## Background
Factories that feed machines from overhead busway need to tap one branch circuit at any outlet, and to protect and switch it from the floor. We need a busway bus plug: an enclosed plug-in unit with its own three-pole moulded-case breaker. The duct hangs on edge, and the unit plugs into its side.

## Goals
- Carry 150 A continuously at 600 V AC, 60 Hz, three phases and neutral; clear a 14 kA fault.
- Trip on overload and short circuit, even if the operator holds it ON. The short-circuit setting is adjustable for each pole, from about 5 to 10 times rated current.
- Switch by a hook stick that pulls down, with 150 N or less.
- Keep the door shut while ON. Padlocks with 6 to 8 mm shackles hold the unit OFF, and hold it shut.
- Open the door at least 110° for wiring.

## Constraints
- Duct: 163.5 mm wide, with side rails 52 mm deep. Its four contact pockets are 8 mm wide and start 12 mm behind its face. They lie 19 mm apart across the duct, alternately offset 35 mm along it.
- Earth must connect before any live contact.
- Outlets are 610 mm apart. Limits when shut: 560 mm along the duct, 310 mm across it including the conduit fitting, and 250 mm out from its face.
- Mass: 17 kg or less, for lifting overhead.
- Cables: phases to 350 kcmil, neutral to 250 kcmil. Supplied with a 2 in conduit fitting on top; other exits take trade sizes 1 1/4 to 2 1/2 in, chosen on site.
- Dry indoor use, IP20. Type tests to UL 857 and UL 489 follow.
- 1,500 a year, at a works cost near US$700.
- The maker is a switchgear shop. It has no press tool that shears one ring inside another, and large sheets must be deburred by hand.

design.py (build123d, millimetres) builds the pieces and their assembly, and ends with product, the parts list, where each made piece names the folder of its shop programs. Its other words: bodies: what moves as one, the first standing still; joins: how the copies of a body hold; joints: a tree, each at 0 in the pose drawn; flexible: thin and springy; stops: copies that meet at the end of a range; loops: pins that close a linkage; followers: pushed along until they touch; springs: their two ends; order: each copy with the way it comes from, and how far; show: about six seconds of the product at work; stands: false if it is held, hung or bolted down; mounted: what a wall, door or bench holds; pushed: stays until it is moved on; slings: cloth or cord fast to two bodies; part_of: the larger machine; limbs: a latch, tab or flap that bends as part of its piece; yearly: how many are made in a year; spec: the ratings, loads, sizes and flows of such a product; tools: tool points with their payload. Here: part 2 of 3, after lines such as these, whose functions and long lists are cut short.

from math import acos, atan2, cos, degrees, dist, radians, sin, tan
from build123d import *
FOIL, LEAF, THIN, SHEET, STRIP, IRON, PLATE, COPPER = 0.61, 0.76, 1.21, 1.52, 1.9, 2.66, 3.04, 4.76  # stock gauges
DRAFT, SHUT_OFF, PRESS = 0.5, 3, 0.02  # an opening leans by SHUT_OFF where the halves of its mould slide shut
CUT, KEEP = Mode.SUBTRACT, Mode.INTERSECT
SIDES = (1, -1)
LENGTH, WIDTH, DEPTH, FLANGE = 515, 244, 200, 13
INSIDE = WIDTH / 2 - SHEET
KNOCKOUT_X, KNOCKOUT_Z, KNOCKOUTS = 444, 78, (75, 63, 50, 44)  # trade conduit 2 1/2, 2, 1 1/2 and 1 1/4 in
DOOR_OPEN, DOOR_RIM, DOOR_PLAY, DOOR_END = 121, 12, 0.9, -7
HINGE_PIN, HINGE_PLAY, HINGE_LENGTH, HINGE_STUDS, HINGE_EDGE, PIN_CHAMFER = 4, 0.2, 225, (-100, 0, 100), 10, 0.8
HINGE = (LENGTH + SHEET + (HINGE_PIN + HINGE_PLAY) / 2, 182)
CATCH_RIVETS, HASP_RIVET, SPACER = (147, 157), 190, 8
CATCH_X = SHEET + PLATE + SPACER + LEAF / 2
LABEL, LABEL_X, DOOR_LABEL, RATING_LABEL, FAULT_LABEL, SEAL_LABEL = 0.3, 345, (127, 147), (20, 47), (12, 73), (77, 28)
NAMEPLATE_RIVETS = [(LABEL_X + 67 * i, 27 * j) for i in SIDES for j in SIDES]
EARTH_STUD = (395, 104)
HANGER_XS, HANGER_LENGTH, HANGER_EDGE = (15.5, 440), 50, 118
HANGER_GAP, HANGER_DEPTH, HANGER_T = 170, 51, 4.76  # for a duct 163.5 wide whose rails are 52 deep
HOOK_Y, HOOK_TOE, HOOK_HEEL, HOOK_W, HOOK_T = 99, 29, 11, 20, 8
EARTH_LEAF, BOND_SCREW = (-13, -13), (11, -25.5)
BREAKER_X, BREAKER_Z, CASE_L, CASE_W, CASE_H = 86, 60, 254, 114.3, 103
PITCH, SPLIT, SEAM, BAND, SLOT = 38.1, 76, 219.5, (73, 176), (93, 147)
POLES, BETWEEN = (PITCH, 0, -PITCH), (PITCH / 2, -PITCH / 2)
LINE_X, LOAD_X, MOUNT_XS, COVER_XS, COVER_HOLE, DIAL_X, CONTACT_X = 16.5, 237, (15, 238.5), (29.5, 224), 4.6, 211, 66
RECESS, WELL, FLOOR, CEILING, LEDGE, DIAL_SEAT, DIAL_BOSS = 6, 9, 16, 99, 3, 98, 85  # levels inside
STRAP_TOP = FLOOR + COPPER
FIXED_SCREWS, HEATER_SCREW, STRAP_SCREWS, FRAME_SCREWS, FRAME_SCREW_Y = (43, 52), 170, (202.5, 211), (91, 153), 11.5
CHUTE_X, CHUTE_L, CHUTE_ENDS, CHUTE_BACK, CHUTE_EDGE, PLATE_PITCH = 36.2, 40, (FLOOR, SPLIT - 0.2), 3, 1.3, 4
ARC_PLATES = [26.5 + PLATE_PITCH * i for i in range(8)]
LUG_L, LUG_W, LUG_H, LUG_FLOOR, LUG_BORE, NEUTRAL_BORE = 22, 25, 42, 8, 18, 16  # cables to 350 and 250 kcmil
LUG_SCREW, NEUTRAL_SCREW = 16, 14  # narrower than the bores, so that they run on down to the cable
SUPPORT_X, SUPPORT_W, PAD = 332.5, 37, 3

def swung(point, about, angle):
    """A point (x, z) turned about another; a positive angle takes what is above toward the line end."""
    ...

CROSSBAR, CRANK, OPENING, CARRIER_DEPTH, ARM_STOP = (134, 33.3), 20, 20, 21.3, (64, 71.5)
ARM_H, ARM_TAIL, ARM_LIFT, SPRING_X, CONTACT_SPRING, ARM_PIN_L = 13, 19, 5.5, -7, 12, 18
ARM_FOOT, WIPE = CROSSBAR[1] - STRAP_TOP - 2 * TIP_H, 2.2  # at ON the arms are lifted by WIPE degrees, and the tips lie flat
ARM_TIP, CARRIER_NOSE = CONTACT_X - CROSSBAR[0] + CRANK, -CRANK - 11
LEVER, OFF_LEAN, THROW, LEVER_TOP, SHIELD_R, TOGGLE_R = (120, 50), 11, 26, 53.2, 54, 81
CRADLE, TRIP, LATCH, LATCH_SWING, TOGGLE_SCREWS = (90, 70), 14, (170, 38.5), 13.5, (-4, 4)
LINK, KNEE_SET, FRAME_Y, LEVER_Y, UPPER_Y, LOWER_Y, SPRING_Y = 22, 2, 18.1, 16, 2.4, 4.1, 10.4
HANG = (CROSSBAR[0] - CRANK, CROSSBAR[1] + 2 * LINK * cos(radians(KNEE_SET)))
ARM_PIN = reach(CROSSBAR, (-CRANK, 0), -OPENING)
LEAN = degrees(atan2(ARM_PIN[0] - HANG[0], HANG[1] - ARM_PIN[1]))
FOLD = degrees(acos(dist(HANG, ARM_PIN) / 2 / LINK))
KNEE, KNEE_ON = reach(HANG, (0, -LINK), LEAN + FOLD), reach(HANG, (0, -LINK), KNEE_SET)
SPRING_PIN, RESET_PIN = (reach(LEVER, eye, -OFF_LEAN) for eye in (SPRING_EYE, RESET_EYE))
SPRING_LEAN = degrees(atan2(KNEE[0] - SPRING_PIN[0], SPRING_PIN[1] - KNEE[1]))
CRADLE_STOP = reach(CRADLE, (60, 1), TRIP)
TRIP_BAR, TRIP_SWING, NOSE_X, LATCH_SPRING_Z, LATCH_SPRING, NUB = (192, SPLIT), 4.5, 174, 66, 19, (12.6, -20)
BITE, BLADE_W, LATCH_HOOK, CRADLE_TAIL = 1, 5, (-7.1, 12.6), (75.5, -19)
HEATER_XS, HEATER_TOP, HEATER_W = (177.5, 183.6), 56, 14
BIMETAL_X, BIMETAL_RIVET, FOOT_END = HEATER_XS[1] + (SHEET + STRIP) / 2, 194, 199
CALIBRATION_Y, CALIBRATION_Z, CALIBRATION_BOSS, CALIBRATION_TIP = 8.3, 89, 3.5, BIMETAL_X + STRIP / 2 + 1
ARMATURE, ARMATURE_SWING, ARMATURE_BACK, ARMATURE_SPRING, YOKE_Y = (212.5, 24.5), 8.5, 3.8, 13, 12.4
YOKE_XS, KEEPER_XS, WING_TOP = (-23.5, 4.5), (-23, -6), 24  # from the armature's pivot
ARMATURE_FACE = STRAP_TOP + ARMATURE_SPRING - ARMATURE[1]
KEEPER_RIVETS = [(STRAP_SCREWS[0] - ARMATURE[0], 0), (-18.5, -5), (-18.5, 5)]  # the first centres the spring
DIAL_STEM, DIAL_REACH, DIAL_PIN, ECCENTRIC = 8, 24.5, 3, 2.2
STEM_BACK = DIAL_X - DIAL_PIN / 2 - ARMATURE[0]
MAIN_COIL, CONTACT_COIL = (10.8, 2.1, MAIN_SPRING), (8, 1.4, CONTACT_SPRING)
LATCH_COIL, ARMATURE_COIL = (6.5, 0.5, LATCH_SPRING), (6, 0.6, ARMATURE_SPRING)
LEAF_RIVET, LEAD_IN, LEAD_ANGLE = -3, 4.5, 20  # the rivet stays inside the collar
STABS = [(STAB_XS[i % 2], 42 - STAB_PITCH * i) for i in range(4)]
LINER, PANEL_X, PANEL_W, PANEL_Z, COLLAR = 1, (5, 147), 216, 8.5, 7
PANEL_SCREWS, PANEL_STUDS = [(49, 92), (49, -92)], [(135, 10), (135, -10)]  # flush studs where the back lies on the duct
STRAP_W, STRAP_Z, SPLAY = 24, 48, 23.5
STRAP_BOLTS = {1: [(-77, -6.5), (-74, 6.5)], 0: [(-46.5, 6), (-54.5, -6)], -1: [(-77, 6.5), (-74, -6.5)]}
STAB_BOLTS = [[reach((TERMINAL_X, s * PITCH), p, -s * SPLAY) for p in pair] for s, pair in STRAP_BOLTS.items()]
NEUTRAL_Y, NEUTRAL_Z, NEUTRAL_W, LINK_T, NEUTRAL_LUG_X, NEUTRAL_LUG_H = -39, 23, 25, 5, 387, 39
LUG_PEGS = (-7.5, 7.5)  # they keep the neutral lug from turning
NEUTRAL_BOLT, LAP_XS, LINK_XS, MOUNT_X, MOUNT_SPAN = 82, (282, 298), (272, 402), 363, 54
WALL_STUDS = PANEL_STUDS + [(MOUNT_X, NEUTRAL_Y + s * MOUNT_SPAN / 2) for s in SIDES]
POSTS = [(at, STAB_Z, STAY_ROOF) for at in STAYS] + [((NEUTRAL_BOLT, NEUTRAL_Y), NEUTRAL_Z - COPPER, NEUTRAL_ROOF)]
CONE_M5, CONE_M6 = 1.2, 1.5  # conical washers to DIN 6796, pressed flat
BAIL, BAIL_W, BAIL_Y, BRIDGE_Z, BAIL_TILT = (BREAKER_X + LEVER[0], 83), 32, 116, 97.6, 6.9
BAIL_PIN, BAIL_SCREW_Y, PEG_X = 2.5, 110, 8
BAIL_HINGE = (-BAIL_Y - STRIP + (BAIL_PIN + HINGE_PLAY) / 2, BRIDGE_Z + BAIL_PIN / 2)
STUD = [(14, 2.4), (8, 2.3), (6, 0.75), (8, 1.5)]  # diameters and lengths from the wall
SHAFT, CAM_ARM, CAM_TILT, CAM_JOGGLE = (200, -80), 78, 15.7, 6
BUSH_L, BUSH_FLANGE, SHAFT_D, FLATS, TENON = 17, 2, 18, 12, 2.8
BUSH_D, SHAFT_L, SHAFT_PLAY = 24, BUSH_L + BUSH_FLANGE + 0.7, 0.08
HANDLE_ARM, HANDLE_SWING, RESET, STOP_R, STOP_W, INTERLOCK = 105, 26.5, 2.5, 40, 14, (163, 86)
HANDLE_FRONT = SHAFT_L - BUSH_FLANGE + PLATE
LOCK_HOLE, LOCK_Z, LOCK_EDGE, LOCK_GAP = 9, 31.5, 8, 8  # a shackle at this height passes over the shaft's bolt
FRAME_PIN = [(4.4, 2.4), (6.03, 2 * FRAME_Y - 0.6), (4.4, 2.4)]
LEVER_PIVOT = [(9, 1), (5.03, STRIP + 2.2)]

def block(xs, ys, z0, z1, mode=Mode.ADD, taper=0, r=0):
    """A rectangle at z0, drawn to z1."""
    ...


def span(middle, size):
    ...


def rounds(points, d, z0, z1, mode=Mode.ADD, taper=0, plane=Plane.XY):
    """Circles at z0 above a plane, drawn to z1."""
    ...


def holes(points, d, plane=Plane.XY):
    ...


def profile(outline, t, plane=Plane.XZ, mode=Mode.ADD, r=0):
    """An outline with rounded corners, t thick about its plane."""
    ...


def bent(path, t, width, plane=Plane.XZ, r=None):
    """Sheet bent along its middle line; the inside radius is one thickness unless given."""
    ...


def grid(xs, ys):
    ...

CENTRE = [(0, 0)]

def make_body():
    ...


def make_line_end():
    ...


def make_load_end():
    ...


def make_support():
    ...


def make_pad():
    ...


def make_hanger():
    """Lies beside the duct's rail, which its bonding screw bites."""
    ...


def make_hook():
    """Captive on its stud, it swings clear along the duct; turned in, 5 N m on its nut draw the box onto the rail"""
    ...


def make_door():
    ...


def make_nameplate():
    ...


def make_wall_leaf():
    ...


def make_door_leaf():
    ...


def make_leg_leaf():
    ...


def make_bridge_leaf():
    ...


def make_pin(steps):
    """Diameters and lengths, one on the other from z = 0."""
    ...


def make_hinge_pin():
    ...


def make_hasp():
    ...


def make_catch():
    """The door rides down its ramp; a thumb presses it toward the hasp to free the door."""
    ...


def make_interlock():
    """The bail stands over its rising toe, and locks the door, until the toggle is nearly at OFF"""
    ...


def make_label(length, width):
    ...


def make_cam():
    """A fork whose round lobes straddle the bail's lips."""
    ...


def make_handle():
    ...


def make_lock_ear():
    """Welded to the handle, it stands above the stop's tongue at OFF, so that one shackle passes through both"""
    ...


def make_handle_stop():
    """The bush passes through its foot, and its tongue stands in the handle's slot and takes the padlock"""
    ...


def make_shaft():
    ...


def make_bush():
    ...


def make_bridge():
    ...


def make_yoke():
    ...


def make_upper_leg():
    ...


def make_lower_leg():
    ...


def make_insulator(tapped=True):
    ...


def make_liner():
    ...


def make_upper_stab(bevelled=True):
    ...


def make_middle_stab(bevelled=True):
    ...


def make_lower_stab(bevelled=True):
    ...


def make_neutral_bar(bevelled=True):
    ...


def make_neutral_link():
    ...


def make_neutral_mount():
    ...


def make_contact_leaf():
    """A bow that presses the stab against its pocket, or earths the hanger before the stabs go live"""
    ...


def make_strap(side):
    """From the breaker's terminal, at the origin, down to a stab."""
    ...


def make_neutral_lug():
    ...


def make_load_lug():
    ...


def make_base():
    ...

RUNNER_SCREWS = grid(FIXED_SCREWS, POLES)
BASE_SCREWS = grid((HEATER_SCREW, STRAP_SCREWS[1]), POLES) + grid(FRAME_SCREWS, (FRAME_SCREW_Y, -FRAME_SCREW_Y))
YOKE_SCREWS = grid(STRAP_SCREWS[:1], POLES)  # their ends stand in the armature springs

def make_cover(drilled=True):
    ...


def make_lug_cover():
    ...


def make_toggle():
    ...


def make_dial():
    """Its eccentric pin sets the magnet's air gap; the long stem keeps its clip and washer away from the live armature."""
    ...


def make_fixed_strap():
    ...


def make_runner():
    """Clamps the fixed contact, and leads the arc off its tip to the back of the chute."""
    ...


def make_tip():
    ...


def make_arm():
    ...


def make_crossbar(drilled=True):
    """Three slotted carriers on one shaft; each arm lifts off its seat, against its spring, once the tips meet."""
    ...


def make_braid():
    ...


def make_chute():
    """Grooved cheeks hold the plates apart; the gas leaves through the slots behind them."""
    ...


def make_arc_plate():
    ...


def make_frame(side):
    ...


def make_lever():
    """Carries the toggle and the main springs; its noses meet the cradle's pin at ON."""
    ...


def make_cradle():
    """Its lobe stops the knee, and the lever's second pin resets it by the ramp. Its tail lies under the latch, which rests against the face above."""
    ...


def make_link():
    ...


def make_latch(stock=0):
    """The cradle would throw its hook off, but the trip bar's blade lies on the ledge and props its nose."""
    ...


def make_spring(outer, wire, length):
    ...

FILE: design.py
# Trip unit
def make_load_strap():
    """Its narrow length passes through the magnet."""
    neck = ARMATURE[0] + YOKE_XS[1] + 1.5
    half = [(HEATER_XS[1] + 1.5, HEATER_W / 2), (neck, HEATER_W / 2), (neck, 11), (LOAD_X + 11, 11)]
    with BuildPart() as strap:
        profile(half + [(x, -y) for x, y in reversed(half)], COPPER, Plane.XY.offset(COPPER / 2), r=1)
        holes(grid(STRAP_SCREWS, [0]), 4)
        holes([(BIMETAL_RIVET, 0)], 4.1)
        holes([(LOAD_X, 0)], 6.4)
    return strap.part


def make_heater():
    """A thin brass hairpin between braid and load strap; one leg lies along the bimetal."""
    (up, down), start, end = HEATER_XS, FLOOR + SHEET / 2, STRAP_TOP + SHEET / 2
    with BuildPart() as heater:
        bent([(156, start), (up, start), (up, HEATER_TOP), (down, HEATER_TOP), (down, end), (FOOT_END, end)], SHEET, HEATER_W)
        holes([(HEATER_SCREW, 0)], 5.4)
        holes([(BIMETAL_RIVET, 0)], 4.1)
    return heater.part


def make_bimetal():
    """Warm, it bends toward the load end; its tip passes beside the latch."""
    z, top, (near, far) = STRAP_TOP + SHEET + STRIP / 2, CALIBRATION_Z + 4, span(CALIBRATION_Y, 7)
    with BuildPart() as bimetal:
        bent([(FOOT_END, z), (BIMETAL_X, z), (BIMETAL_X, top)], STRIP, 2 * far)
        profile([(-7.5, 0), (7.5, 0), (7.5, 44), (far, 52), (far, top), (near, top), (near, HEATER_TOP + 5), (-7.5, HEATER_TOP - 1)],
                2 * CASE_L, Plane.YZ, KEEP, r=1)
        holes([(BIMETAL_RIVET, 0)], 4.1)
    return bimetal.part


def make_magnet():
    """Its pole faces slope, so that the keeper closes flat on them; its horns are the armature's back stop."""
    y, z, (front, back) = YOKE_Y - IRON / 2, FLOOR - IRON / 2 - ARMATURE[1], YOKE_XS
    horn, top, slope = swung((STEM_BACK, WING_TOP), (0, 0), -ARMATURE_BACK)[0], WING_TOP + 2, radians(ARMATURE_SWING)
    with BuildPart() as magnet:
        bent([(-y, top), (-y, z), (y, z), (y, top)], IRON, back - front, Plane.YZ.offset((front + back) / 2))
        face = [(x, ARMATURE_FACE / cos(slope) + x * tan(slope)) for x in (front, horn)]
        profile([*face, (horn, top), (front, top)], CASE_W, mode=CUT)
        holes(CENTRE, 3 - PRESS, Plane.XZ)
        holes([(x - ARMATURE[0], 0) for x in STRAP_SCREWS], 4.3)
        holes([(BIMETAL_RIVET - ARMATURE[0], 0)], 4.1)
    return magnet.part


def make_keeper():
    with BuildPart() as keeper:
        block(KEEPER_XS, span(0, 2 * YOKE_Y), ARMATURE_FACE, ARMATURE_FACE + PLATE)
        holes(KEEPER_RIVETS, 2.6)
    return keeper.part


def make_armature():
    """Of non-magnetic steel. Its wings meet the yoke's horns, and its bent tip leads the dial's pin in as the cover goes on."""
    x, y, z = STEM_BACK - SHEET / 2, YOKE_Y + 0.5 + SHEET / 2, ARMATURE_FACE + PLATE + SHEET / 2
    with BuildPart() as armature:
        bent([(-y, -4), (-y, z), (y, z), (y, -4)], SHEET, 20, Plane.YZ.offset(-6))
        block((-8, 4), span(0, CASE_W), 4, WING_TOP, CUT)
        bent([(KEEPER_XS[0], z), (x, z), (x, 44), (x - 2.5, 48.3)], SHEET, 18)
        block(span(x, SHEET), span(0, 2 * YOKE_Y), WING_TOP - 5, WING_TOP)
        holes(CENTRE, 3.1, Plane.XZ)
        holes(KEEPER_RIVETS, 2.6)
    return armature.part


def make_blade(stock=0):
    """The trip bar's hard latch face; the notches key it in the moulding."""
    with BuildPart() as blade:
        block(span(0, BLADE_W), span(0, SHEET), NOSE_X - TRIP_BAR[0] - stock, 2)
        holes(grid(span(0, BLADE_W), [-1]), 1.6, Plane.XZ)
    return blade.part


def make_trip_bar(tapped=True):
    """The bimetals push its screws above the shaft, the armatures its nubs below; either lifts the blade."""
    screws = [(x + CALIBRATION_Y, CALIBRATION_Z - SPLIT) for x in POLES]
    with BuildPart() as bar:  # z points to the load end, y up from the shaft
        rounds(CENTRE, 6, -53.2, 53.2, plane=Plane.YZ)
        for s in SIDES:
            for x in POLES:
                block(span(x, 10), (NUB[1] - 3.5, 2), 0, s * 1.5, taper=1, r=2)
            for x, y in screws:
                block(span(x, 8.5), (-1, y + 4.5), 0, s * CALIBRATION_BOSS, taper=1, r=2)
            block((-BLADE_W, CALIBRATION_Y), span(0, 6.4), 0, s * 4, taper=1)
        rounds(grid(POLES, [NUB[1]]), 5, 1.5, NUB[0], taper=1)
        rounds([(0, LATCH_SPRING_Z - SPLIT)], 4.6, -1.5, -5, taper=1)
        add(make_blade(), mode=CUT)
        if tapped:
            holes(screws, 4)
    return bar.part


# Bought parts
def make_screw(d, length, head, height, kind="socket"):
    with BuildPart() as screw:
        with BuildSketch():
            RegularPolygon(head / 2, 6, major_radius=False) if kind == "hex" else Circle(head / 2)
        extrude(amount=height)
        if kind in ("pan", "slotted"):
            fillet(screw.edges().group_by(Axis.Z)[-1], height / 2)
        if kind != "hex":
            with BuildSketch(Plane.XY.offset(height)):
                if kind == "pan":
                    Rectangle(d, d / 4)
                    Rectangle(d / 4, d)
                elif kind == "slotted":
                    Rectangle(2 * head, 0.3 * d, rotation=35)
                else:
                    RegularPolygon(0.4 * d, 6, major_radius=False)
            extrude(amount=-height / 2, mode=CUT)
        rounds(CENTRE, d, 0, -length)
    return screw.part


def make_set_screw(d, length):
    with BuildPart() as screw:
        rounds(CENTRE, d, 0, -length)
        with BuildSketch():
            RegularPolygon(d / 4, 6, major_radius=False)
        extrude(amount=-0.4 * length, mode=CUT)
    return screw.part


def make_nut(d, flats, height, sides=6):
    with BuildPart() as nut:
        with BuildSketch():
            RegularPolygon(flats / 2, sides, major_radius=False)
        extrude(amount=height)
        holes(CENTRE, d)
    return nut.part


def make_lock_nut():
    with BuildPart() as nut:
        add(make_nut(6, 10, 5.2))
        rounds(CENTRE, 9.4, 5.2, 7, taper=20)
        holes(CENTRE, 6)
    return nut.part


def make_washer(bore, outer, t, gap=0):
    with BuildPart() as washer:
        rounds(CENTRE, outer, 0, t)
        holes(CENTRE, bore)
        if gap:
            block((0, outer), span(0, gap), 0, t, CUT)
    return washer.part


def make_clinch_nut(d, shank, outer, height):
    with BuildPart() as nut:
        rounds(CENTRE, outer, 0, height)
        rounds(CENTRE, shank, 0, -0.9)
        holes(CENTRE, d)
    return nut.part


def make_rivet(grip, d=4):
    with BuildPart() as rivet:
        rounds(CENTRE, d, 0, -grip)
        rounds(CENTRE, 1.75 * d, 0, 0.6 * d, taper=35)
        rounds(CENTRE, 1.75 * d, -grip, -grip - 0.6 * d, taper=35)
    return rivet.part


def make_ribbed_ring(bore, outer, height, ribs, rib):
    with BuildPart() as ring:
        with BuildSketch():
            Circle(outer / 2)
            with PolarLocations(outer / 2, ribs):
                Rectangle(2 * rib, 4)
            Circle(bore / 2, mode=CUT)
        extrude(amount=height)
    return ring.part


def make_connector():
    with BuildPart() as connector:
        add(make_ribbed_ring(52, 69, 25, 12, 1))
        rounds(CENTRE, 60, 0, -22)
        holes(CENTRE, 52)
    return connector.part


def make_conduit_bushing():
    with BuildPart() as bushing:
        rounds(CENTRE, 69, 0, 27)
        fillet(bushing.edges().group_by(Axis.Z)[-1], 1.5)
        rounds(CENTRE, 60, 0, 22, CUT)
        holes(CENTRE, 54)
    return bushing.part


def on(frame, pivot, angle=0, y=0):
    """The place of a piece that has turned about a pivot (x, z) of a frame."""
    return frame * Pos(pivot[0], y, pivot[1]) * Rot(0, -angle, 0)


def point(frame, x=0, y=0, z=0):
    return list((frame * Pos(x, y, z)).position)


def way(frame, x=0, y=0, z=0):
    return list((frame * Pos(x, y, z)).position - frame.position)


FLIP, ALONG, ACROSS = Rot(180, 0, 0), Rot(0, 90, 0), {s: Rot(-90 * s, 0, 0) for s in SIDES}
UNIT = Pos(0, DEPTH, WIDTH / 2 + DOOR_PLAY + SHEET) * Rot(90, 0, 0)
CASE = UNIT * Pos(BREAKER_X, 0, BREAKER_Z)
DOOR = on(UNIT, HINGE, -DOOR_OPEN) * Pos(-HINGE[0], 0, DEPTH - HINGE[1])
HINGE_SEATS = [UNIT * Pos(LENGTH + SHEET, y, HINGE[1] - HINGE_EDGE) * ALONG * FLIP for y in HINGE_STUDS]
HUB = DOOR * Pos(*SHAFT)
CAM = HUB * Pos(0, 0, -BUSH_FLANGE) * Rot(0, 0, -CAM_TILT)
ROCKER = on(UNIT, BAIL, -BAIL_TILT)
KNUCKLE, BAIL_SEAT = ROCKER * Pos(0, *BAIL_HINGE), ROCKER * Pos(0, BAIL_SCREW_Y, BRIDGE_Z + STRIP)
TOGGLE = on(CASE, LEVER, -OFF_LEAN)
ARMS = [on(CASE, ARM_PIN, -OPENING, y) for y in POLES]
STRAPS = [CASE * Pos(LINE_X, s * PITCH, FLOOR) * Rot(0, 0, -s * SPLAY) for s in STRAP_BOLTS]
HANGERS = [UNIT * Pos(x, 0) * Rot(0, 0, a) for x in HANGER_XS for a in (0, 180)]
HOOK_SEATS = [place * Pos(0, HOOK_Y, -HANGER_DEPTH) * FLIP for place in HANGERS]
STUDS = [on(UNIT, BAIL, 0, s * INSIDE) * ACROSS[-s] for s in SIDES]
LEAVES = [seat * Location(Plane((0, 0, 0), x_dir=(0, 0, -1), z_dir=(0, -1, 0))) for seat in
          [UNIT * Pos(x, y - COPPER / 2, LEAF_RIVET) for x, y in STABS] + [on(h, EARTH_LEAF, 0, HANGER_GAP / 2) for h in HANGERS[:2]]]
NUT_SEATS = [UNIT * Pos(*at, STRAP_Z) for pair in STAB_BOLTS for at in pair]
POST_SEATS = [UNIT * Pos(*at, top - roof) * FLIP for at, top, roof in POSTS]
LAPS = [CASE * Pos(LINE_X, y, STRAP_TOP) for y in POLES] + [UNIT * Pos(x, NEUTRAL_Y, NEUTRAL_Z + LINK_T) for x in LAP_XS]
LUGS = [CASE * Pos(LOAD_X, y, STRAP_TOP) for y in POLES] + [UNIT * Pos(NEUTRAL_LUG_X, NEUTRAL_Y, NEUTRAL_Z + LINK_T)]
LUG_SEATS = [lug * Pos(0, 0, -t) * FLIP for lug, t in zip(LUGS, (COPPER, COPPER, COPPER, LINK_T))]
BASE_SEATS = [CASE * Pos(x, y, RECESS) * FLIP for x, y in RUNNER_SCREWS + YOKE_SCREWS + BASE_SCREWS]
CONDUIT = on(UNIT, (KNOCKOUT_X, KNOCKOUT_Z), 0, WIDTH / 2) * ACROSS[1]
MAIN_SPRINGS = [on(CASE, KNEE, SPRING_LEAN, s * SPRING_Y) * Pos(0, 0, -2) for s in SIDES]
CONTACT_SPRINGS = [arm * Pos(CRANK + SPRING_X, 0, -ARM_H / 2 - CONTACT_SPRING) for arm in ARMS]
ARMATURE_SPRINGS = [CASE * Pos(STRAP_SCREWS[0], y, STRAP_TOP) for y in POLES]
LATCH_SEAT = CASE * Pos(TRIP_BAR[0] - 1.5 - LATCH_SPRING, 0, LATCH_SPRING_Z) * ALONG

if __name__ == "__main__":
    hanger, hook, leaf, stud = make_hanger(), make_hook(), make_contact_leaf(), make_pin(STUD)
    fixed_strap, tip, arm, braid, heater = make_fixed_strap(), make_tip(), make_arm(), make_braid(), make_heater()
    chute, arc_plate, link, frame_pin = make_chute(), make_arc_plate(), make_link(), make_pin(FRAME_PIN)
    bimetal, magnet, armature, dial, lug = make_bimetal(), make_magnet(), make_armature(), make_dial(), make_load_lug()
    base_screw, hex_bolt, tapping = make_screw(4, 16, 7, 4), make_screw(6, 12, 10, 4, "hex"), make_screw(4.2, 16, 8, 3.5, "pan")
    spring_washer, clinch_nut, light_washer = make_washer(6.4, 14, CONE_M6), make_clinch_nut(6, 8.7, 11, 4), make_washer(5.3, 10, 0.5)
    keeper_rivet = make_rivet(PLATE + SHEET, 2.5)

    assembly = Compound(children=[
        UNIT * make_body(),  # Body-1
        UNIT * make_line_end(),  # Line end wall-1
        UNIT * Pos(LENGTH, 0) * make_load_end(),  # Load end wall-1
        UNIT * Pos(SUPPORT_X, 0, BREAKER_Z - PAD) * make_support(),  # Support-1
        UNIT * Pos(SUPPORT_X, 0, BREAKER_Z - PAD) * make_pad(),  # Pad-1
        *[place * hanger for place in HANGERS],  # Hanger
        *[place * hook for place in HOOK_SEATS],  # Hook
        *[place * Pos(0, 0, -HANGER_T) * make_pin([(6, 25)]) for place in HOOK_SEATS],  # Hook stud
        *[place * Pos(0, 0, HOOK_T) * spring_washer for place in HOOK_SEATS],  # Hook washer
        *[place * Pos(0, 0, HOOK_T + CONE_M6) * make_lock_nut() for place in HOOK_SEATS],  # Hook nut
        *[on(place, BOND_SCREW, 0, HANGER_GAP / 2 + 16) * ACROSS[1] * make_set_screw(8, 16) for place in HANGERS],  # Bonding screw
        UNIT * Pos(*EARTH_STUD) * make_pin([(6, 15)]),  # Earth stud-1
        UNIT * Pos(*EARTH_STUD, SHEET + CONE_M6) * make_nut(6, 10, 5.2),  # Earth nut-1
        UNIT * Pos(SHEET, 0) * make_hasp(),  # Hasp-1
        UNIT * make_catch(),  # Catch-1
        *[UNIT * Pos(0, 0, z) * ALONG * FLIP * make_rivet(CATCH_X + LEAF / 2) for z in CATCH_RIVETS],  # Catch rivet
        *[UNIT * Pos(SHEET + PLATE, 0, z) * ALONG * make_washer(4.2, 8, SPACER) for z in CATCH_RIVETS],  # Catch spacer
        UNIT * Pos(0, 0, HASP_RIVET) * ALONG * FLIP * make_rivet(SHEET + PLATE),  # Hasp rivet-1
        CONDUIT * Pos(0, 0, -SHEET) * FLIP * make_connector(),  # Conduit connector-1
        CONDUIT * make_ribbed_ring(60, 73, 4, 8, 2),  # Conduit locknut-1
        CONDUIT * Pos(0, 0, 4) * make_conduit_bushing(),  # Conduit bushing-1

        DOOR * make_door(),  # Door-1
        DOOR * Pos(LABEL_X, 0) * FLIP * make_label(*DOOR_LABEL),  # Door label-1
        DOOR * Pos(0, 0, SHEET) * make_nameplate(),  # Nameplate-1
        *[DOOR * Pos(x, y, SHEET + THIN) * make_rivet(SHEET + THIN, 2) for x, y in NAMEPLATE_RIVETS],  # Nameplate rivet
        on(UNIT, HINGE, 90) * FLIP * make_wall_leaf(),  # Wall leaf-1
        on(UNIT, HINGE, -90 - DOOR_OPEN) * make_door_leaf(),  # Door leaf-1
        on(UNIT, HINGE, 0, -HINGE_LENGTH / 2) * ACROSS[1] * make_hinge_pin(),  # Hinge pin-1
        *[place * make_pin([(4, 8)]) for place in HINGE_SEATS],  # Hinge stud
        *[place * Pos(0, 0, 2 * SHEET) * make_washer(4.3, 8, 0.5) for place in HINGE_SEATS],  # Hinge washer
        *[place * Pos(0, 0, 2 * SHEET + 0.5) * make_nut(4, 7, 3.2) for place in HINGE_SEATS],  # Hinge nut
        DOOR * Pos(*INTERLOCK) * make_interlock(),  # Interlock hook-1
        CAM * make_bush(),  # Bush-1
        HUB * Pos(0, 0, SHEET + PLATE) * make_nut(BUSH_D, 36, 12),  # Bush nut-1
        HUB * Pos(0, 0, SHEET) * make_handle_stop(),  # Handle stop-1
        CAM * make_shaft(),  # Shaft-1
        CAM * make_cam(),  # Cam-1
        HUB * Pos(0, 0, BUSH_L) * make_washer(19, 26, SHAFT_L - BUSH_FLANGE - BUSH_L),  # Handle wave washer-1
        HUB * Pos(0, 0, SHAFT_L - BUSH_FLANGE) * Rot(0, 0, -HANDLE_SWING / 2) * make_handle(),  # Handle-1
        HUB * Pos(0, STOP_R + LOCK_GAP, HANDLE_FRONT) * make_lock_ear(),  # Lock ear-1
        *[CAM * end * make_washer(6.4, 18, 1.6) for end in (FLIP * Pos(0, 0, PLATE), Pos(0, 0, SHAFT_L + PLATE))],  # Shaft washer
        *[CAM * end * Pos(0, 0, PLATE + 1.6) * make_washer(6.4, 12, 0.5) for end in (FLIP, Pos(0, 0, SHAFT_L))],  # Shaft lock washer
        *[CAM * end * Pos(0, 0, PLATE + 2.1) * hex_bolt for end in (FLIP, Pos(0, 0, SHAFT_L))],  # Shaft bolt

        *[place * stud for place in STUDS],  # Bail pivot
        *[place * Pos(0, 0, STUD[0][1] + STUD[1][1]) * make_washer(6, 12, 0.7, 5) for place in STUDS],  # Pivot clip
        ROCKER * make_upper_leg(),  # Upper leg-1
        ROCKER * make_lower_leg(),  # Lower leg-1
        ROCKER * make_bridge(),  # Bridge-1
        ROCKER * make_yoke(),  # Yoke-1
        KNUCKLE * Rot(0, 0, -90) * make_bridge_leaf(),  # Bridge leaf-1
        KNUCKLE * ACROSS[1] * Rot(0, 0, -90) * make_leg_leaf(),  # Leg leaf-1
        KNUCKLE * Pos(-BAIL_W / 2, 0) * ALONG * make_pin([(BAIL_PIN, BAIL_W)]),  # Bail pin-1
        BAIL_SEAT * make_screw(4, 6, 8, 2.4, "slotted"),  # Bail screw-1
        BAIL_SEAT * FLIP * Pos(0, 0, 2 * STRIP) * make_clinch_nut(4, 5.4, 7.9, 2),  # Bail nut-1
        *[ROCKER * Pos(s * PEG_X, BAIL_SCREW_Y, BRIDGE_Z + STRIP - 6) * make_pin([(3, 6)]) for s in SIDES],  # Peg

        UNIT * Pos(0, 0, SHEET) * make_liner(),  # Liner-1
        UNIT * make_insulator(),  # Stab insulator-1
        *[UNIT * Pos(x, y) * FLIP * make_clinch_nut(5, 6.4, 8.7, 2) for x, y in PANEL_SCREWS],  # Wall nut
        *[UNIT * Pos(x, y, PANEL_Z) * make_screw(5, 12, 9.5, 3.7, "pan") for x, y in PANEL_SCREWS],  # Insulator screw
        *[UNIT * Pos(x, y) * make_pin([(5, 15)]) for x, y in WALL_STUDS],  # Wall stud
        *[UNIT * Pos(x, y, PANEL_Z) * light_washer for x, y in WALL_STUDS],  # Insulator washer
        *[UNIT * Pos(x, y, PANEL_Z + 0.5) * make_nut(5, 8, 4.7) for x, y in WALL_STUDS],  # Insulator nut
        UNIT * make_upper_stab(),  # Upper stab-1
        UNIT * make_middle_stab(),  # Middle stab-1
        UNIT * make_lower_stab(),  # Lower stab-1
        UNIT * make_neutral_bar(),  # Neutral bar-1
        *[place * leaf for place in LEAVES],  # Contact leaf
        *[place * Pos(0, 0, FOIL) * make_rivet(FOIL + COPPER) for place in LEAVES[:4]],  # Stab rivet
        *[place * Pos(0, 0, FOIL) * make_rivet(FOIL + HANGER_T) for place in LEAVES[4:]],  # Earth rivet
        STRAPS[0] * make_strap(1),  # Upper strap-1
        STRAPS[1] * make_strap(0),  # Middle strap-1
        STRAPS[2] * make_strap(-1),  # Lower strap-1
        *[place * Pos(0, 0, 0.5) * base_screw for place in POST_SEATS[:4]],  # Post bolt
        POST_SEATS[4] * Pos(0, 0, 0.5) * make_screw(4, 10, 7, 4),  # Neutral screw-1
        *[place * make_washer(4.3, 8, 0.5) for place in POST_SEATS],  # Post washer
        *[place * Pos(0, 0, -2 * COPPER) * make_pin([(5, 18)]) for place in NUT_SEATS],  # Stab bolt
        *[place * make_washer(5.3, 11, CONE_M5) for place in NUT_SEATS],  # Stab washer
        *[place * Pos(0, 0, CONE_M5) * make_nut(5, 8, 4.7) for place in NUT_SEATS],  # Stab nut
        *[place * FLIP * Pos(0, 0, COPPER) * clinch_nut for place in STRAPS],  # Terminal nut
        *[place * FLIP * Pos(0, 0, LINK_T + COPPER) * clinch_nut for place in LAPS[3:]],  # Terminal nut
        *[place * spring_washer for place in LAPS + LUG_SEATS + [UNIT * Pos(*EARTH_STUD, SHEET)]],  # Spring washer
        *[place * Pos(0, 0, CONE_M6) * make_screw(6, 16, 10, 6) for place in LAPS],  # Terminal screw
        UNIT * Pos(0, NEUTRAL_Y, NEUTRAL_Z) * make_neutral_link(),  # Neutral link-1
        UNIT * Pos(MOUNT_X, NEUTRAL_Y, SHEET) * make_neutral_mount(),  # Neutral mount-1
        LUGS[3] * make_neutral_lug(),  # Neutral lug-1
        *[place * lug for place in LUGS[:3]],  # Load lug
        *[place * Pos(0, 0, CONE_M6) * make_screw(6, 14, 10, 6) for place in LUG_SEATS],  # Lug bolt
        *[place * Pos(0, 0, LUG_H) * make_set_screw(LUG_SCREW, 25) for place in LUGS[:3]],  # Lug screw
        LUGS[3] * Pos(0, 0, NEUTRAL_LUG_H + 2) * make_set_screw(NEUTRAL_SCREW, 25),  # Neutral lug screw-1
        *[LUGS[3] * Pos(x, 0, -LINK_T) * make_pin([(4, 10)]) for x in LUG_PEGS],  # Lug peg

        CASE * make_base(),  # Breaker base-1
        CASE * make_cover(),  # Breaker cover-1
        CASE * make_lug_cover(),  # Lug cover-1
        CASE * Pos(188, 0, CASE_H - 0.5) * make_label(*RATING_LABEL),  # Rating label-1
        CASE * Pos(57, 0, CASE_H) * make_label(*FAULT_LABEL),  # Fault label-1
        CASE * Pos(sum(BAND) / 2, CASE_W / 2, SPLIT - 2) * ACROSS[1] * make_label(*SEAL_LABEL),  # Seal label-1
        *[CASE * Pos(x, y, SPLIT + 2 * LEDGE) * tapping for x, y in grid(COVER_XS, BETWEEN)],  # Tapping screw
        UNIT * Pos(MOUNT_X, NEUTRAL_Y, NEUTRAL_Z + LINK_T) * tapping,  # Tapping screw-5
        *[CASE * Pos(x, y, SPLIT) * light_washer for x, y in grid(MOUNT_XS, BETWEEN)],  # Mounting washer
        *[CASE * Pos(MOUNT_XS[0], y, SPLIT + 0.5) * make_screw(5, 90, 8.5, 5) for y in BETWEEN],  # Mounting screw
        *[CASE * Pos(MOUNT_XS[1], y, SPLIT + 0.5) * make_screw(5, 85, 8.5, 5) for y in BETWEEN],  # Support screw
        *[CASE * Pos(MOUNT_XS[1], y, -PAD - PLATE) * FLIP * make_clinch_nut(5, 6.4, 8.7, 2) for y in BETWEEN],  # Support nut
        *[place * make_washer(4.3, 8, 0.5) for place in BASE_SEATS],  # Base washer
        *[place * Pos(0, 0, 0.5) * make_screw(4, 18, 7, 4) for place in BASE_SEATS[:6]],  # Runner screw
        *[place * Pos(0, 0, 0.5) * make_screw(4, 20, 7, 4) for place in BASE_SEATS[6:9]],  # Yoke screw
        *[place * Pos(0, 0, 0.5) * base_screw for place in BASE_SEATS[9:]],  # Base screw
        *[CASE * Pos(x, y, FLOOR + STRIP) * Rot(0, 0, 45) * make_nut(4, 7, 3.5, sides=4) for x, y in BASE_SCREWS[-4:]],  # Frame nut
        *[CASE * Pos(0, y, FLOOR) * fixed_strap for y in POLES],  # Fixed contact
        *[CASE * Pos(0, y, STRAP_TOP) * make_runner() for y in POLES],  # Arc runner
        *[CASE * Pos(CONTACT_X, y, STRAP_TOP) * tip for y in POLES],  # Contact tip
        *[place * Rot(0, -WIPE, 0) * Pos(ARM_TIP, 0, -ARM_FOOT) * FLIP * tip for place in ARMS],  # Contact tip
        *[place * arm for place in ARMS],  # Contact arm
        *[place * Pos(0, -ARM_PIN_L / 2) * ACROSS[1] * make_pin([(4, ARM_PIN_L)]) for place in ARMS],  # Arm pin
        *[place * make_spring(*CONTACT_COIL) for place in CONTACT_SPRINGS],  # Contact spring
        *[CASE * Pos(0, y) * braid for y in POLES],  # Braid
        on(CASE, CROSSBAR, -OPENING) * make_crossbar(),  # Crossbar-1
        *[CASE * Pos(CHUTE_X, y) * Location(Plane.YZ) * chute for y in POLES],  # Arc chute
        *[CASE * Pos(CHUTE_X + CHUTE_BACK, y, z) * arc_plate for y, z in grid(POLES, ARC_PLATES)],  # Arc plate
        CASE * make_frame(1),  # Upper frame-1
        CASE * make_frame(-1),  # Lower frame-1
        *[on(CASE, pivot, 0, -FRAME_PIN[0][1] - FRAME_PIN[1][1] / 2) * ACROSS[1] * frame_pin for pivot in (CRADLE, LATCH, CRADLE_STOP)],  # Frame pin
        *[on(CASE, LEVER, 0, s * (FRAME_Y + STRIP + 1)) * ACROSS[-s] * make_pin(LEVER_PIVOT) for s in SIDES],  # Lever pivot
        TOGGLE * make_lever(),  # Lever-1
        TOGGLE * make_toggle(),  # Toggle-1
        *[TOGGLE * Pos(0, y, LEVER_TOP - STRIP) * FLIP * make_screw(2.9, 9.5, 5.5, 2.4, "pan") for y in TOGGLE_SCREWS],  # Toggle screw
        on(CASE, SPRING_PIN, 0, -18) * ACROSS[1] * make_pin([(4, 36)]),  # Anchor pin-1
        on(CASE, RESET_PIN, 0, -18) * ACROSS[1] * make_pin([(4, 36)]),  # Reset pin-1
        on(CASE, CRADLE) * make_cradle(),  # Cradle-1
        *[on(CASE, HANG, LEAN + FOLD, s * UPPER_Y) * link for s in SIDES],  # Link
        *[on(CASE, KNEE, LEAN - FOLD, s * LOWER_Y) * link for s in SIDES],  # Link
        on(CASE, HANG, 0, -4) * ACROSS[1] * make_pin([(4, 8)]),  # Link pin-1
        on(CASE, KNEE, 0, -15) * ACROSS[1] * make_pin([(4, 30)]),  # Knee pin-1
        *[place * make_spring(*MAIN_COIL) for place in MAIN_SPRINGS],  # Main spring
        on(CASE, LATCH) * make_latch(),  # Latch-1
        LATCH_SEAT * make_spring(*LATCH_COIL),  # Latch spring-1
        on(CASE, TRIP_BAR) * Location(Plane.YZ) * make_trip_bar(),  # Trip bar-1
        on(CASE, TRIP_BAR) * Location(Plane.YZ) * make_blade(),  # Latch blade-1
        *[CASE * Pos(0, y, FLOOR) * make_load_strap() for y in POLES],  # Load strap
        *[CASE * Pos(0, y) * heater for y in POLES],  # Heater
        *[CASE * Pos(HEATER_SCREW, y, FLOOR + SHEET) * make_clinch_nut(4, 5.4, 7.9, 2) for y in POLES],  # Heater nut
        *[CASE * Pos(0, y) * bimetal for y in POLES],  # Bimetal
        *[CASE * Pos(BIMETAL_RIVET, y, FLOOR - IRON) * FLIP * make_rivet(IRON + COPPER + SHEET + STRIP) for y in POLES],  # Bimetal rivet
        *[CASE * Pos(CALIBRATION_TIP + 10, y + CALIBRATION_Y, CALIBRATION_Z) * ALONG * make_set_screw(4, 10) for y in POLES],  # Calibration screw
        *[on(CASE, ARMATURE, 0, y) * magnet for y in POLES],  # Magnet yoke
        *[on(CASE, ARMATURE, 0, y) * armature for y in POLES],  # Armature
        *[on(CASE, ARMATURE, 0, y) * make_keeper() for y in POLES],  # Keeper
        *[on(CASE, ARMATURE, 0, y) * Pos(*at, ARMATURE_FACE) * FLIP * keeper_rivet for y in POLES for at in KEEPER_RIVETS],  # Keeper rivet
        *[on(CASE, ARMATURE, 0, y - 15) * ACROSS[1] * make_pin([(3, 30)]) for y in POLES],  # Armature pin
        *[place * make_spring(*ARMATURE_COIL) for place in ARMATURE_SPRINGS],  # Armature spring
        *[CASE * Pos(DIAL_X, y, DIAL_SEAT + 0.5) * dial for y in POLES],  # Dial
        *[CASE * Pos(DIAL_X, y, DIAL_SEAT) * make_washer(8.2, 12, 0.5) for y in POLES],  # Dial wave washer
        *[CASE * Pos(DIAL_X, y, DIAL_BOSS) * FLIP * make_washer(DIAL_STEM - 0.3, 13, 0.4) for y in POLES],  # Dial clip
    ])


# The product
FRONT, BACK, UP, DOWN, LEFT, RIGHT = [0, -1, 0], [0, 1, 0], [0, 0, 1], [0, 0, -1], [-1, 0, 0], [1, 0, 0]
THREE, FOUR = (1, 2, 3), (1, 2, 3, 4)
GREY, BLACK, ZINC, SILVER = "#66737d paint", "#1e1e20 plastic", "zinc steel", "silver"
STEEL, MILD = "steel DC01", "mild steel S235"
STAB_NAMES = ["Upper stab-1", "Middle stab-1", "Lower stab-1", "Neutral bar-1"]
STRAP_NAMES = ["Upper strap-1", "Middle strap-1", "Lower strap-1"]
KNEE_SWING, BAIL_SWING, CATCH_SWING, CRADLE_RESET, DOOR_BACK = LEAN + FOLD - KNEE_SET, 19.9, 7, 1.9, 68
SNAPS = (16, 3)  # the bail's angles at which the contacts close and open
UNSCREWED, BRIDGE_SWING, LEG_SWING = 9 * 360, 100, (-129, 136)  # with its screw out, the bail opens to free the breaker


def made(material, finish, *names, **more):
    return {name: {"folder": name.lower().replace(" ", "_"), "material": material, "finish": finish, **more} for name in names}


def copies(name, *numbers):
    return [f"{name}-{n}" for n in numbers]


def put(names, side=None, travel=40):
    step = {"put": [names] if isinstance(names, str) else names}
    return {**step, "from": side, "travel": travel} if side else step


def group(name, steps, side, travel=40):
    return [{"group": name, "steps": steps}, put("@" + name, side, travel)]


def joint(name, base, place, axis, *ends, **more):
    entry = {"name": name, "type": "hinge", "on": base, "moves": name, "at": point(place), "axis": axis, **more}
    return {**entry, "range": list(ends)} if ends else entry


def spring(copy, place, length, foot, head):
    return {"copy": copy, "from": [foot, point(place)], "to": [head, point(place, z=length)]}


def conduit_thread(male, length):
    return [{"male": male, "d": 60, "pitch": 2.2, "from": [0, 0, 0], "to": [0, 0, length]}]  # 2 in NPSM, 60.3 x 11.5 an inch


def stab_steps(n):
    steps = [put(STAB_NAMES[n - 1]), put(f"Contact leaf-{n}", DOWN), put(f"Stab rivet-{n}", DOWN)]
    if n == 4:
        return steps + [put(copies("Terminal nut", 4, 5), BACK)]
    bolts, washers, nuts = (copies(name, 2 * n - 1, 2 * n) for name in ("Stab bolt", "Stab washer", "Stab nut"))
    return steps + [put(bolts, BACK), put(STRAP_NAMES[n - 1], FRONT), put(f"Terminal nut-{n}", BACK), put(washers, FRONT), put(nuts, FRONT)]

def pole_steps(n):
    return [put(f"Heater-{n}"), put(f"Load strap-{n}", BACK), put(f"Heater nut-{n}", FRONT), put(f"Braid-{n}", FRONT),
            *group(f"arm {n}", [put(f"Contact arm-{n}"), put(f"Contact tip-{n + 3}", BACK)], BACK),
            put(f"Bimetal-{n}", FRONT), put(f"Magnet yoke-{n}", BACK), put(f"Bimetal rivet-{n}", BACK), put(f"Armature spring-{n}", FRONT),
            *group(f"armature {n}", [put(f"Armature-{n}"), put(f"Keeper-{n}", BACK),
                                     put(copies("Keeper rivet", 3 * n - 2, 3 * n - 1, 3 * n), BACK)], FRONT, 80),
            put(f"Armature pin-{n}", UP)]


CARRIER_UP, SPRING_UP, OUTSIDE, INWARD = way(ARMS[0], z=1), way(MAIN_SPRINGS[0], z=1), way(DOOR, z=1), way(DOOR, z=-1)
LINKAGE_STEPS = [  # the main springs are stretched and hooked over the knee and anchor pins
    put("Cradle-1"), put("Frame pin-1", UP), put("Link pin-1", UP), put("Link-1", UP), put("Link-2", DOWN),
    put("Knee pin-1", UP), put("Link-3", UP), put("Link-4", DOWN), put(copies("Main spring", 1, 2), SPRING_UP),
    *group("toggle", [put("Lever-1"), put("Toggle-1", FRONT), put(copies("Toggle screw", 1, 2), way(TOGGLE, z=-1), 70),
                      put(["Anchor pin-1", "Reset pin-1"], UP)], FRONT, 70),
    *group("lower frame", [put("Lower frame-1"), put(copies("Frame nut", 2, 4), FRONT, 90)], DOWN),
    put("Frame pin-3", UP), *group("latch", [put("Latch-1"), put("Frame pin-2", UP)], UP, 10),
    *group("upper frame", [put("Upper frame-1"), put(copies("Frame nut", 1, 3), FRONT, 90)], UP),
    put("Lever pivot-1", UP), put("Lever pivot-2", DOWN)]
MECHANISM_STEPS = [
    put("Crossbar-1"), put(copies("Contact spring", *THREE), CARRIER_UP),
    *[step for n in THREE for step in group(f"pole {n}", pole_steps(n), CARRIER_UP)],
    *group("linkage", LINKAGE_STEPS, FRONT, 80), {"put": ["Arm pin-2"], "path": [[0, 0, 19.5], [0, 40, 0]]},
    put("Arm pin-1", UP), put("Arm pin-3", DOWN)]
BREAKER_STEPS = [
    put("Breaker base-1"),
    *[step for n in THREE for step in group(f"contact {n}", [put(f"Fixed contact-{n}"), put(f"Contact tip-{n}", FRONT)], FRONT, 70)],
    put(copies("Arc runner", *THREE), FRONT, 70), put(copies("Base washer", *range(1, 7)), BACK), put(copies("Runner screw", *range(1, 7)), BACK),
    *group("mechanism", MECHANISM_STEPS, FRONT, 80), put(copies("Base washer", *range(7, 20)), BACK),
    put(copies("Yoke screw", *THREE) + copies("Base screw", *range(1, 11)), BACK),
    put(copies("Load lug", *THREE), RIGHT), put(copies("Spring washer", 6, 7, 8), BACK), put(copies("Lug bolt", *THREE), BACK),
    put(copies("Lug screw", *THREE), FRONT),
    *[step for n in THREE for step in
      group(f"chute {n}", [put(f"Arc chute-{n}"), put(copies("Arc plate", *range(8 * n - 7, 8 * n + 1)), RIGHT)], FRONT, 70)],
    *group("trip bar", [put("Latch blade-1"), put("Trip bar-1", RIGHT), put(copies("Calibration screw", *THREE), RIGHT)], FRONT, 50),
    {"put": ["Latch spring-1"], "path": [[0, 0, -9], [0, -40, 0]]},
    *group("cover", [put("Breaker cover-1"), put(copies("Dial wave washer", *THREE), FRONT), put(copies("Dial", *THREE), FRONT),
                     put(copies("Dial clip", *THREE), BACK, 80), put(["Rating label-1", "Fault label-1"], FRONT)], FRONT, 120),
    put(copies("Tapping screw", 1, 2), FRONT),  # the calibration screws are now set under current, through the cover's end
    put("Lug cover-1", FRONT), put(copies("Tapping screw", 3, 4), FRONT), put("Seal label-1", UP)]
ORDER = [
    put("Body-1"), put("Line end wall-1", LEFT), put("Load end wall-1", RIGHT),
    *group("support", [put("Support-1"), put(copies("Support nut", 1, 2), BACK)], FRONT, 160),
    put("Bail pivot-1", DOWN), put("Bail pivot-2", UP),
    *[step for n in FOUR for step in group(f"hanger {n}", [put(f"Hanger-{n}"), put(f"Hook stud-{n}", FRONT, 30)], BACK)],
    put(["Wall nut-1", "Wall nut-2", "Earth stud-1", *copies("Wall stud", *FOUR)], BACK), put("Spring washer-10", FRONT), put("Earth nut-1", FRONT),
    put("Contact leaf-5", DOWN), put("Earth rivet-1", DOWN), put("Contact leaf-6", UP), put("Earth rivet-2", UP),
    *[put(copies(name, *FOUR), BACK) for name in ("Hook", "Hook washer", "Hook nut")],
    put(copies("Bonding screw", 1, 3), UP), put(copies("Bonding screw", 2, 4), DOWN),
    put(["Liner-1", "Neutral mount-1"], FRONT, 210),
    *group("stabs", [put("Stab insulator-1"), *[step for n in (4, 1, 2, 3) for step in group(f"stab {n}", stab_steps(n), FRONT, 120)],
                     put(copies("Post washer", *FOUR, 5), BACK, 70), put(copies("Post bolt", *FOUR) + ["Neutral screw-1"], BACK, 70)], FRONT, 260),
    put(copies("Insulator screw", 1, 2) + copies("Insulator washer", *FOUR), FRONT, 210), put(copies("Insulator nut", *FOUR), FRONT, 210),
    {"group": "neutral", "steps": [put("Neutral link-1"), put(copies("Lug peg", 1, 2), FRONT), put("Neutral lug-1", FRONT),
                                   put("Spring washer-9", BACK), put("Lug bolt-4", BACK), put("Neutral lug screw-1", FRONT)]},
    {"put": ["@neutral"], "path": [[0, -2, 0], [82, 0, 0], [0, -190, 0]]},
    put(copies("Spring washer", 4, 5), FRONT), put(copies("Terminal screw", 4, 5) + ["Tapping screw-5"], FRONT),
    put("Pad-1", FRONT, 160), *group("breaker", BREAKER_STEPS, FRONT, 160), put(copies("Mounting washer", 1, 2, 3, 4), FRONT),
    put(copies("Mounting screw", 1, 2) + copies("Support screw", 1, 2), FRONT, 160),
    put(copies("Spring washer", *THREE), FRONT, 130), put(copies("Terminal screw", *THREE), FRONT, 140),
    *group("upper leg", [put("Upper leg-1"), put(["Peg-1", "Peg-2", "Bail nut-1"], way(ROCKER, z=-1), 120)], DOWN, 15),
    *group("lower leg", [put("Lower leg-1"), put("Leg leaf-1", DOWN)], UP, 15), put(copies("Pivot clip", 1, 2), LEFT),
    *group("bridge", [put("Bridge-1"), put("Yoke-1", FRONT), put("Bridge leaf-1", BACK)], way(ROCKER, z=1)),
    put("Bail pin-1", way(ROCKER, x=1)), put("Bail screw-1", way(ROCKER, z=1)),
    put("Hasp-1", FRONT, 80), put("Hasp rivet-1", LEFT), put(copies("Catch spacer", 1, 2), RIGHT),
    put("Catch-1", RIGHT), put(copies("Catch rivet", 1, 2), LEFT),
    put("Conduit connector-1", DOWN), put("Conduit locknut-1", UP), put("Conduit bushing-1", UP),
    *group("hinge", [put("Wall leaf-1"), put(copies("Hinge stud", *THREE), RIGHT)], RIGHT),
    put(copies("Hinge washer", *THREE), LEFT), put(copies("Hinge nut", *THREE), LEFT),
    *group("door", [put("Door-1"), put("Door leaf-1", way(DOOR, x=-1)), put("Handle stop-1", OUTSIDE),
                    put("Interlock hook-1", INWARD), put("Bush-1", INWARD),
                    put("Bush nut-1", OUTSIDE), put("Shaft-1", INWARD), put("Cam-1", INWARD), put("Shaft washer-1", INWARD),
                    put("Shaft lock washer-1", INWARD), put("Shaft bolt-1", INWARD),
                    put("Handle wave washer-1", OUTSIDE),
                    *group("handle", [put("Handle-1"), put("Lock ear-1", OUTSIDE)], OUTSIDE), put("Shaft washer-2", OUTSIDE),
                    put("Shaft lock washer-2", OUTSIDE), put("Shaft bolt-2", OUTSIDE), put("Nameplate-1", OUTSIDE),
                    put(copies("Nameplate rivet", 1, 2, 3, 4), OUTSIDE), put("Door label-1", INWARD)], RIGHT),
    put("Hinge pin-1", UP, 240)]

product = {
    "name": "Busway plug-in unit with a 150 A three-pole breaker",
    "yearly": 1500,
    "pieces": {
        **made(STEEL, GREY, "Body", "Line end wall", "Load end wall", "Support", "Door", "Door leaf", "Wall leaf", "Handle stop"),
        **made(MILD, GREY, "Hanger", "Bail pivot", "Interlock hook"),
        **made(STEEL, ZINC, "Hasp", "Upper leg", "Lower leg", "Bridge leaf", "Leg leaf",
               "Upper frame", "Lower frame", "Lever", "Link", "Arc plate", "Arc runner", "Magnet yoke", "Keeper"),
        **made("structural steel S355", ZINC, "Handle", "Lock ear", "Cam", "Bridge", "Yoke", "Hook"),
        **made("stainless steel 304", "stainless steel", "Armature"),
        **made("alloy steel 42CrMo4", "blackened steel", "Frame pin"),
        **made("free-cutting steel 11SMnPb30", ZINC, "Shaft", "Lever pivot"),
        **made("steel C45", "blackened steel", "Cradle", "Latch"),
        **made("stainless spring steel 301", "stainless steel", "Hinge pin", "Bail pin"),
        **made("steel C45", ZINC, "Catch", flexible=True),
        **made("spring steel", "spring steel", "Main spring", "Contact spring", "Latch spring", "Armature spring", "Latch blade"),
        **made("copper ETP", SILVER, "Upper stab", "Middle stab", "Lower stab", "Neutral bar", "Neutral link", "Upper strap",
               "Middle strap", "Lower strap", "Fixed contact", "Contact arm", "Load strap"),
        **made("brass C260", SILVER, "Heater"),
        **made("beryllium copper", SILVER, "Contact leaf", flexible=True),
        **made("silver contact AgSnO2", SILVER, "Contact tip"),
        **made("bimetal strip steel", "stainless steel", "Bimetal"),
        **made("aluminium 6061-T6", "tin", "Load lug"),
        **made("brass C360", "tin", "Neutral lug"),
        **made("brass C360", "brass", "Bush"),
        **made("BMC", BLACK, "Stab insulator", "Neutral mount", "Breaker base", "Breaker cover", "Lug cover", "Toggle", "Dial",
               "Crossbar", "Trip bar", "Arc chute"),
        **made("vulcanised fibre", "#2a2826 plastic", "Liner"),
        **made("GPO-3 laminate", "#9c7448 plastic", "Pad"),
        **made("card", "#e4d3a2 paper", "Door label", "Rating label", "Fault label", "Seal label"),
        **made("aluminium 5052-H32", "aluminium", "Nameplate"),
        **{name: {"bought": size} for name, size in {
            "Shaft bolt": "ISO4017 M6x12", "Lug bolt": "ISO4762 M6x14", "Post bolt": "ISO4762 M4x16", "Neutral screw": "ISO4762 M4x10",
            "Terminal screw": "ISO4762 M6x16", "Mounting screw": "ISO4762 M5x90", "Support screw": "ISO4762 M5x85",
            "Base screw": "ISO4762 M4x16", "Runner screw": "ISO4762 M4x18", "Yoke screw": "ISO4762 M4x20", "Lug screw": "ISO4026 M16x25",
            "Neutral lug screw": "ISO4026 M14x25", "Tapping screw": "TAPPING 4.2x16", "Toggle screw": "TAPPING 2.9x9.5",
            "Earth stud": "STUD M6x15", "Hook stud": "STUD M6x25", "Hinge stud": "STUD M4x8", "Wall stud": "STUD M5x15",
            "Stab bolt": "STUD M5x18", "Earth nut": "ISO4032 M6", "Hook nut": "ISO7040 M6", "Stab nut": "ISO4032 M5",
            "Insulator nut": "ISO4032 M5", "Hinge nut": "ISO4032 M4", "Bush nut": "ISO4035 M24x1.5", "Terminal nut": "CLINCH M6",
            "Wall nut": "CLINCH M5", "Support nut": "CLINCH M5", "Bail nut": "CLINCH M4", "Heater nut": "CLINCH M4",
            "Shaft lock washer": "DIN137 M6", "Insulator washer": "DIN137 M5", "Mounting washer": "DIN137 M5",
            "Base washer": "DIN137 M4", "Post washer": "DIN137 M4",
            "Pivot clip": "DIN6799 6", "Peg": "ISO2338 3x6", "Lug peg": "ISO2338 4x10", "Link pin": "ISO2338 4x8",
            "Catch rivet": "RIVET 4x13.32", "Hasp rivet": "RIVET 4x4.56", "Stab rivet": "RIVET 4x5.37", "Earth rivet": "RIVET 4x5.37",
            "Bimetal rivet": "RIVET 4x10.84", "Keeper rivet": "RIVET 2.5x4.56", "Nameplate rivet": "RIVET 2x2.73"}.items()},
        **{name: {"bought": f"conical spring washer {size}, DIN 6796", "material": "spring steel", "finish": ZINC, "grams": grams}
           for name, size, grams in (("Spring washer", "M6", 1.4), ("Hook washer", "M6", 1.4), ("Stab washer", "M5", 0.7))},
        **{name: {"bought": size, "material": "steel", "finish": ZINC, "grams": grams,
                  "threads": [{"male": True, "d": d, "pitch": pitch, "from": [0, 0, 0], "to": [0, 0, -length]}]}
           for name, size, d, pitch, length, grams in (
               ("Bail screw", "slotted pan head screw M4 x 6 with a locking patch", 4, 0.7, 6, 1.5),
               ("Calibration screw", "socket set screw M4 x 10 with a locking patch", 4, 0.7, 10, 0.7),
               ("Bonding screw", "hardened cup-point socket set screw M8 x 16", 8, 1.25, 16, 4.5))},  # they carry an earth fault
        **{name: {"bought": size, "material": material, "finish": "steel", "grams": grams} for name, size, material, grams in (
            ("Anchor pin", "hardened dowel pin 4 x 36, ISO 8734", "bearing steel 100Cr6", 3.5),
            ("Reset pin", "hardened dowel pin 4 x 36, ISO 8734", "bearing steel 100Cr6", 3.5),
            ("Knee pin", "hardened dowel pin 4 x 30, ISO 8734", "bearing steel 100Cr6", 3),
            ("Arm pin", "pin 4 x 18, knurled for 3 at one end", "steel", 2), ("Catch spacer", "spacer 4.2 x 8 x 8", "steel", 2.3),
            ("Hinge washer", "serrated lock washer M4, DIN 6798", "steel", 0.2))},  # with the bare knuckles, it earths the door
        "Insulator screw": {"bought": "ISO7045 M5x12", "finish": "blackened steel"},
        "Armature pin": {"bought": "ISO2338 3x30", "material": "stainless steel 304"},
        "Frame nut": {"bought": "square weld nut M4, DIN 928", "material": "steel", "finish": ZINC, "grams": 0.9,
                      "threads": [{"male": False, "d": 4, "pitch": 0.7, "from": [0, 0, 0], "to": [0, 0, 3.5]}]},
        "Handle wave washer": {"bought": "wave spring washer 19 x 26 x 0.2, 2 high when free, 20 N at 0.7", "material": "spring steel",
                               "finish": "blackened steel", "grams": 0.4, "flexible": True},
        "Shaft washer": {"bought": "large washer 6.4 x 18 x 1.6", "material": "steel", "finish": ZINC, "grams": 3},
        "Dial wave washer": {"bought": "light wave spring 8.2 x 12, 1.2 high when free, 8 N at 0.5", "material": "spring steel",
                             "finish": "blackened steel", "grams": 0.1, "flexible": True},
        "Dial clip": {"bought": "push-on retaining clip 8 x 13", "material": "spring steel", "finish": "blackened steel",
                      "grams": 0.2, "flexible": True},
        "Braid": {"bought": "flexible copper braid 50 mm2 with pressed ends", "material": "braided copper wire", "finish": "copper",
                  "grams": 25},
        "Conduit connector": {"bought": "conduit connector, trade size 2", "material": "steel", "finish": ZINC, "grams": 430,
                              "threads": conduit_thread(True, -22)},
        "Conduit locknut": {"bought": "conduit locknut, trade size 2", "material": "steel", "finish": ZINC, "grams": 45,
                            "threads": conduit_thread(False, 4)},
        "Conduit bushing": {"bought": "conduit bushing, trade size 2", "material": "steel", "finish": "#8d9598 paint", "grams": 210,
                            "threads": conduit_thread(False, 22)},
    },
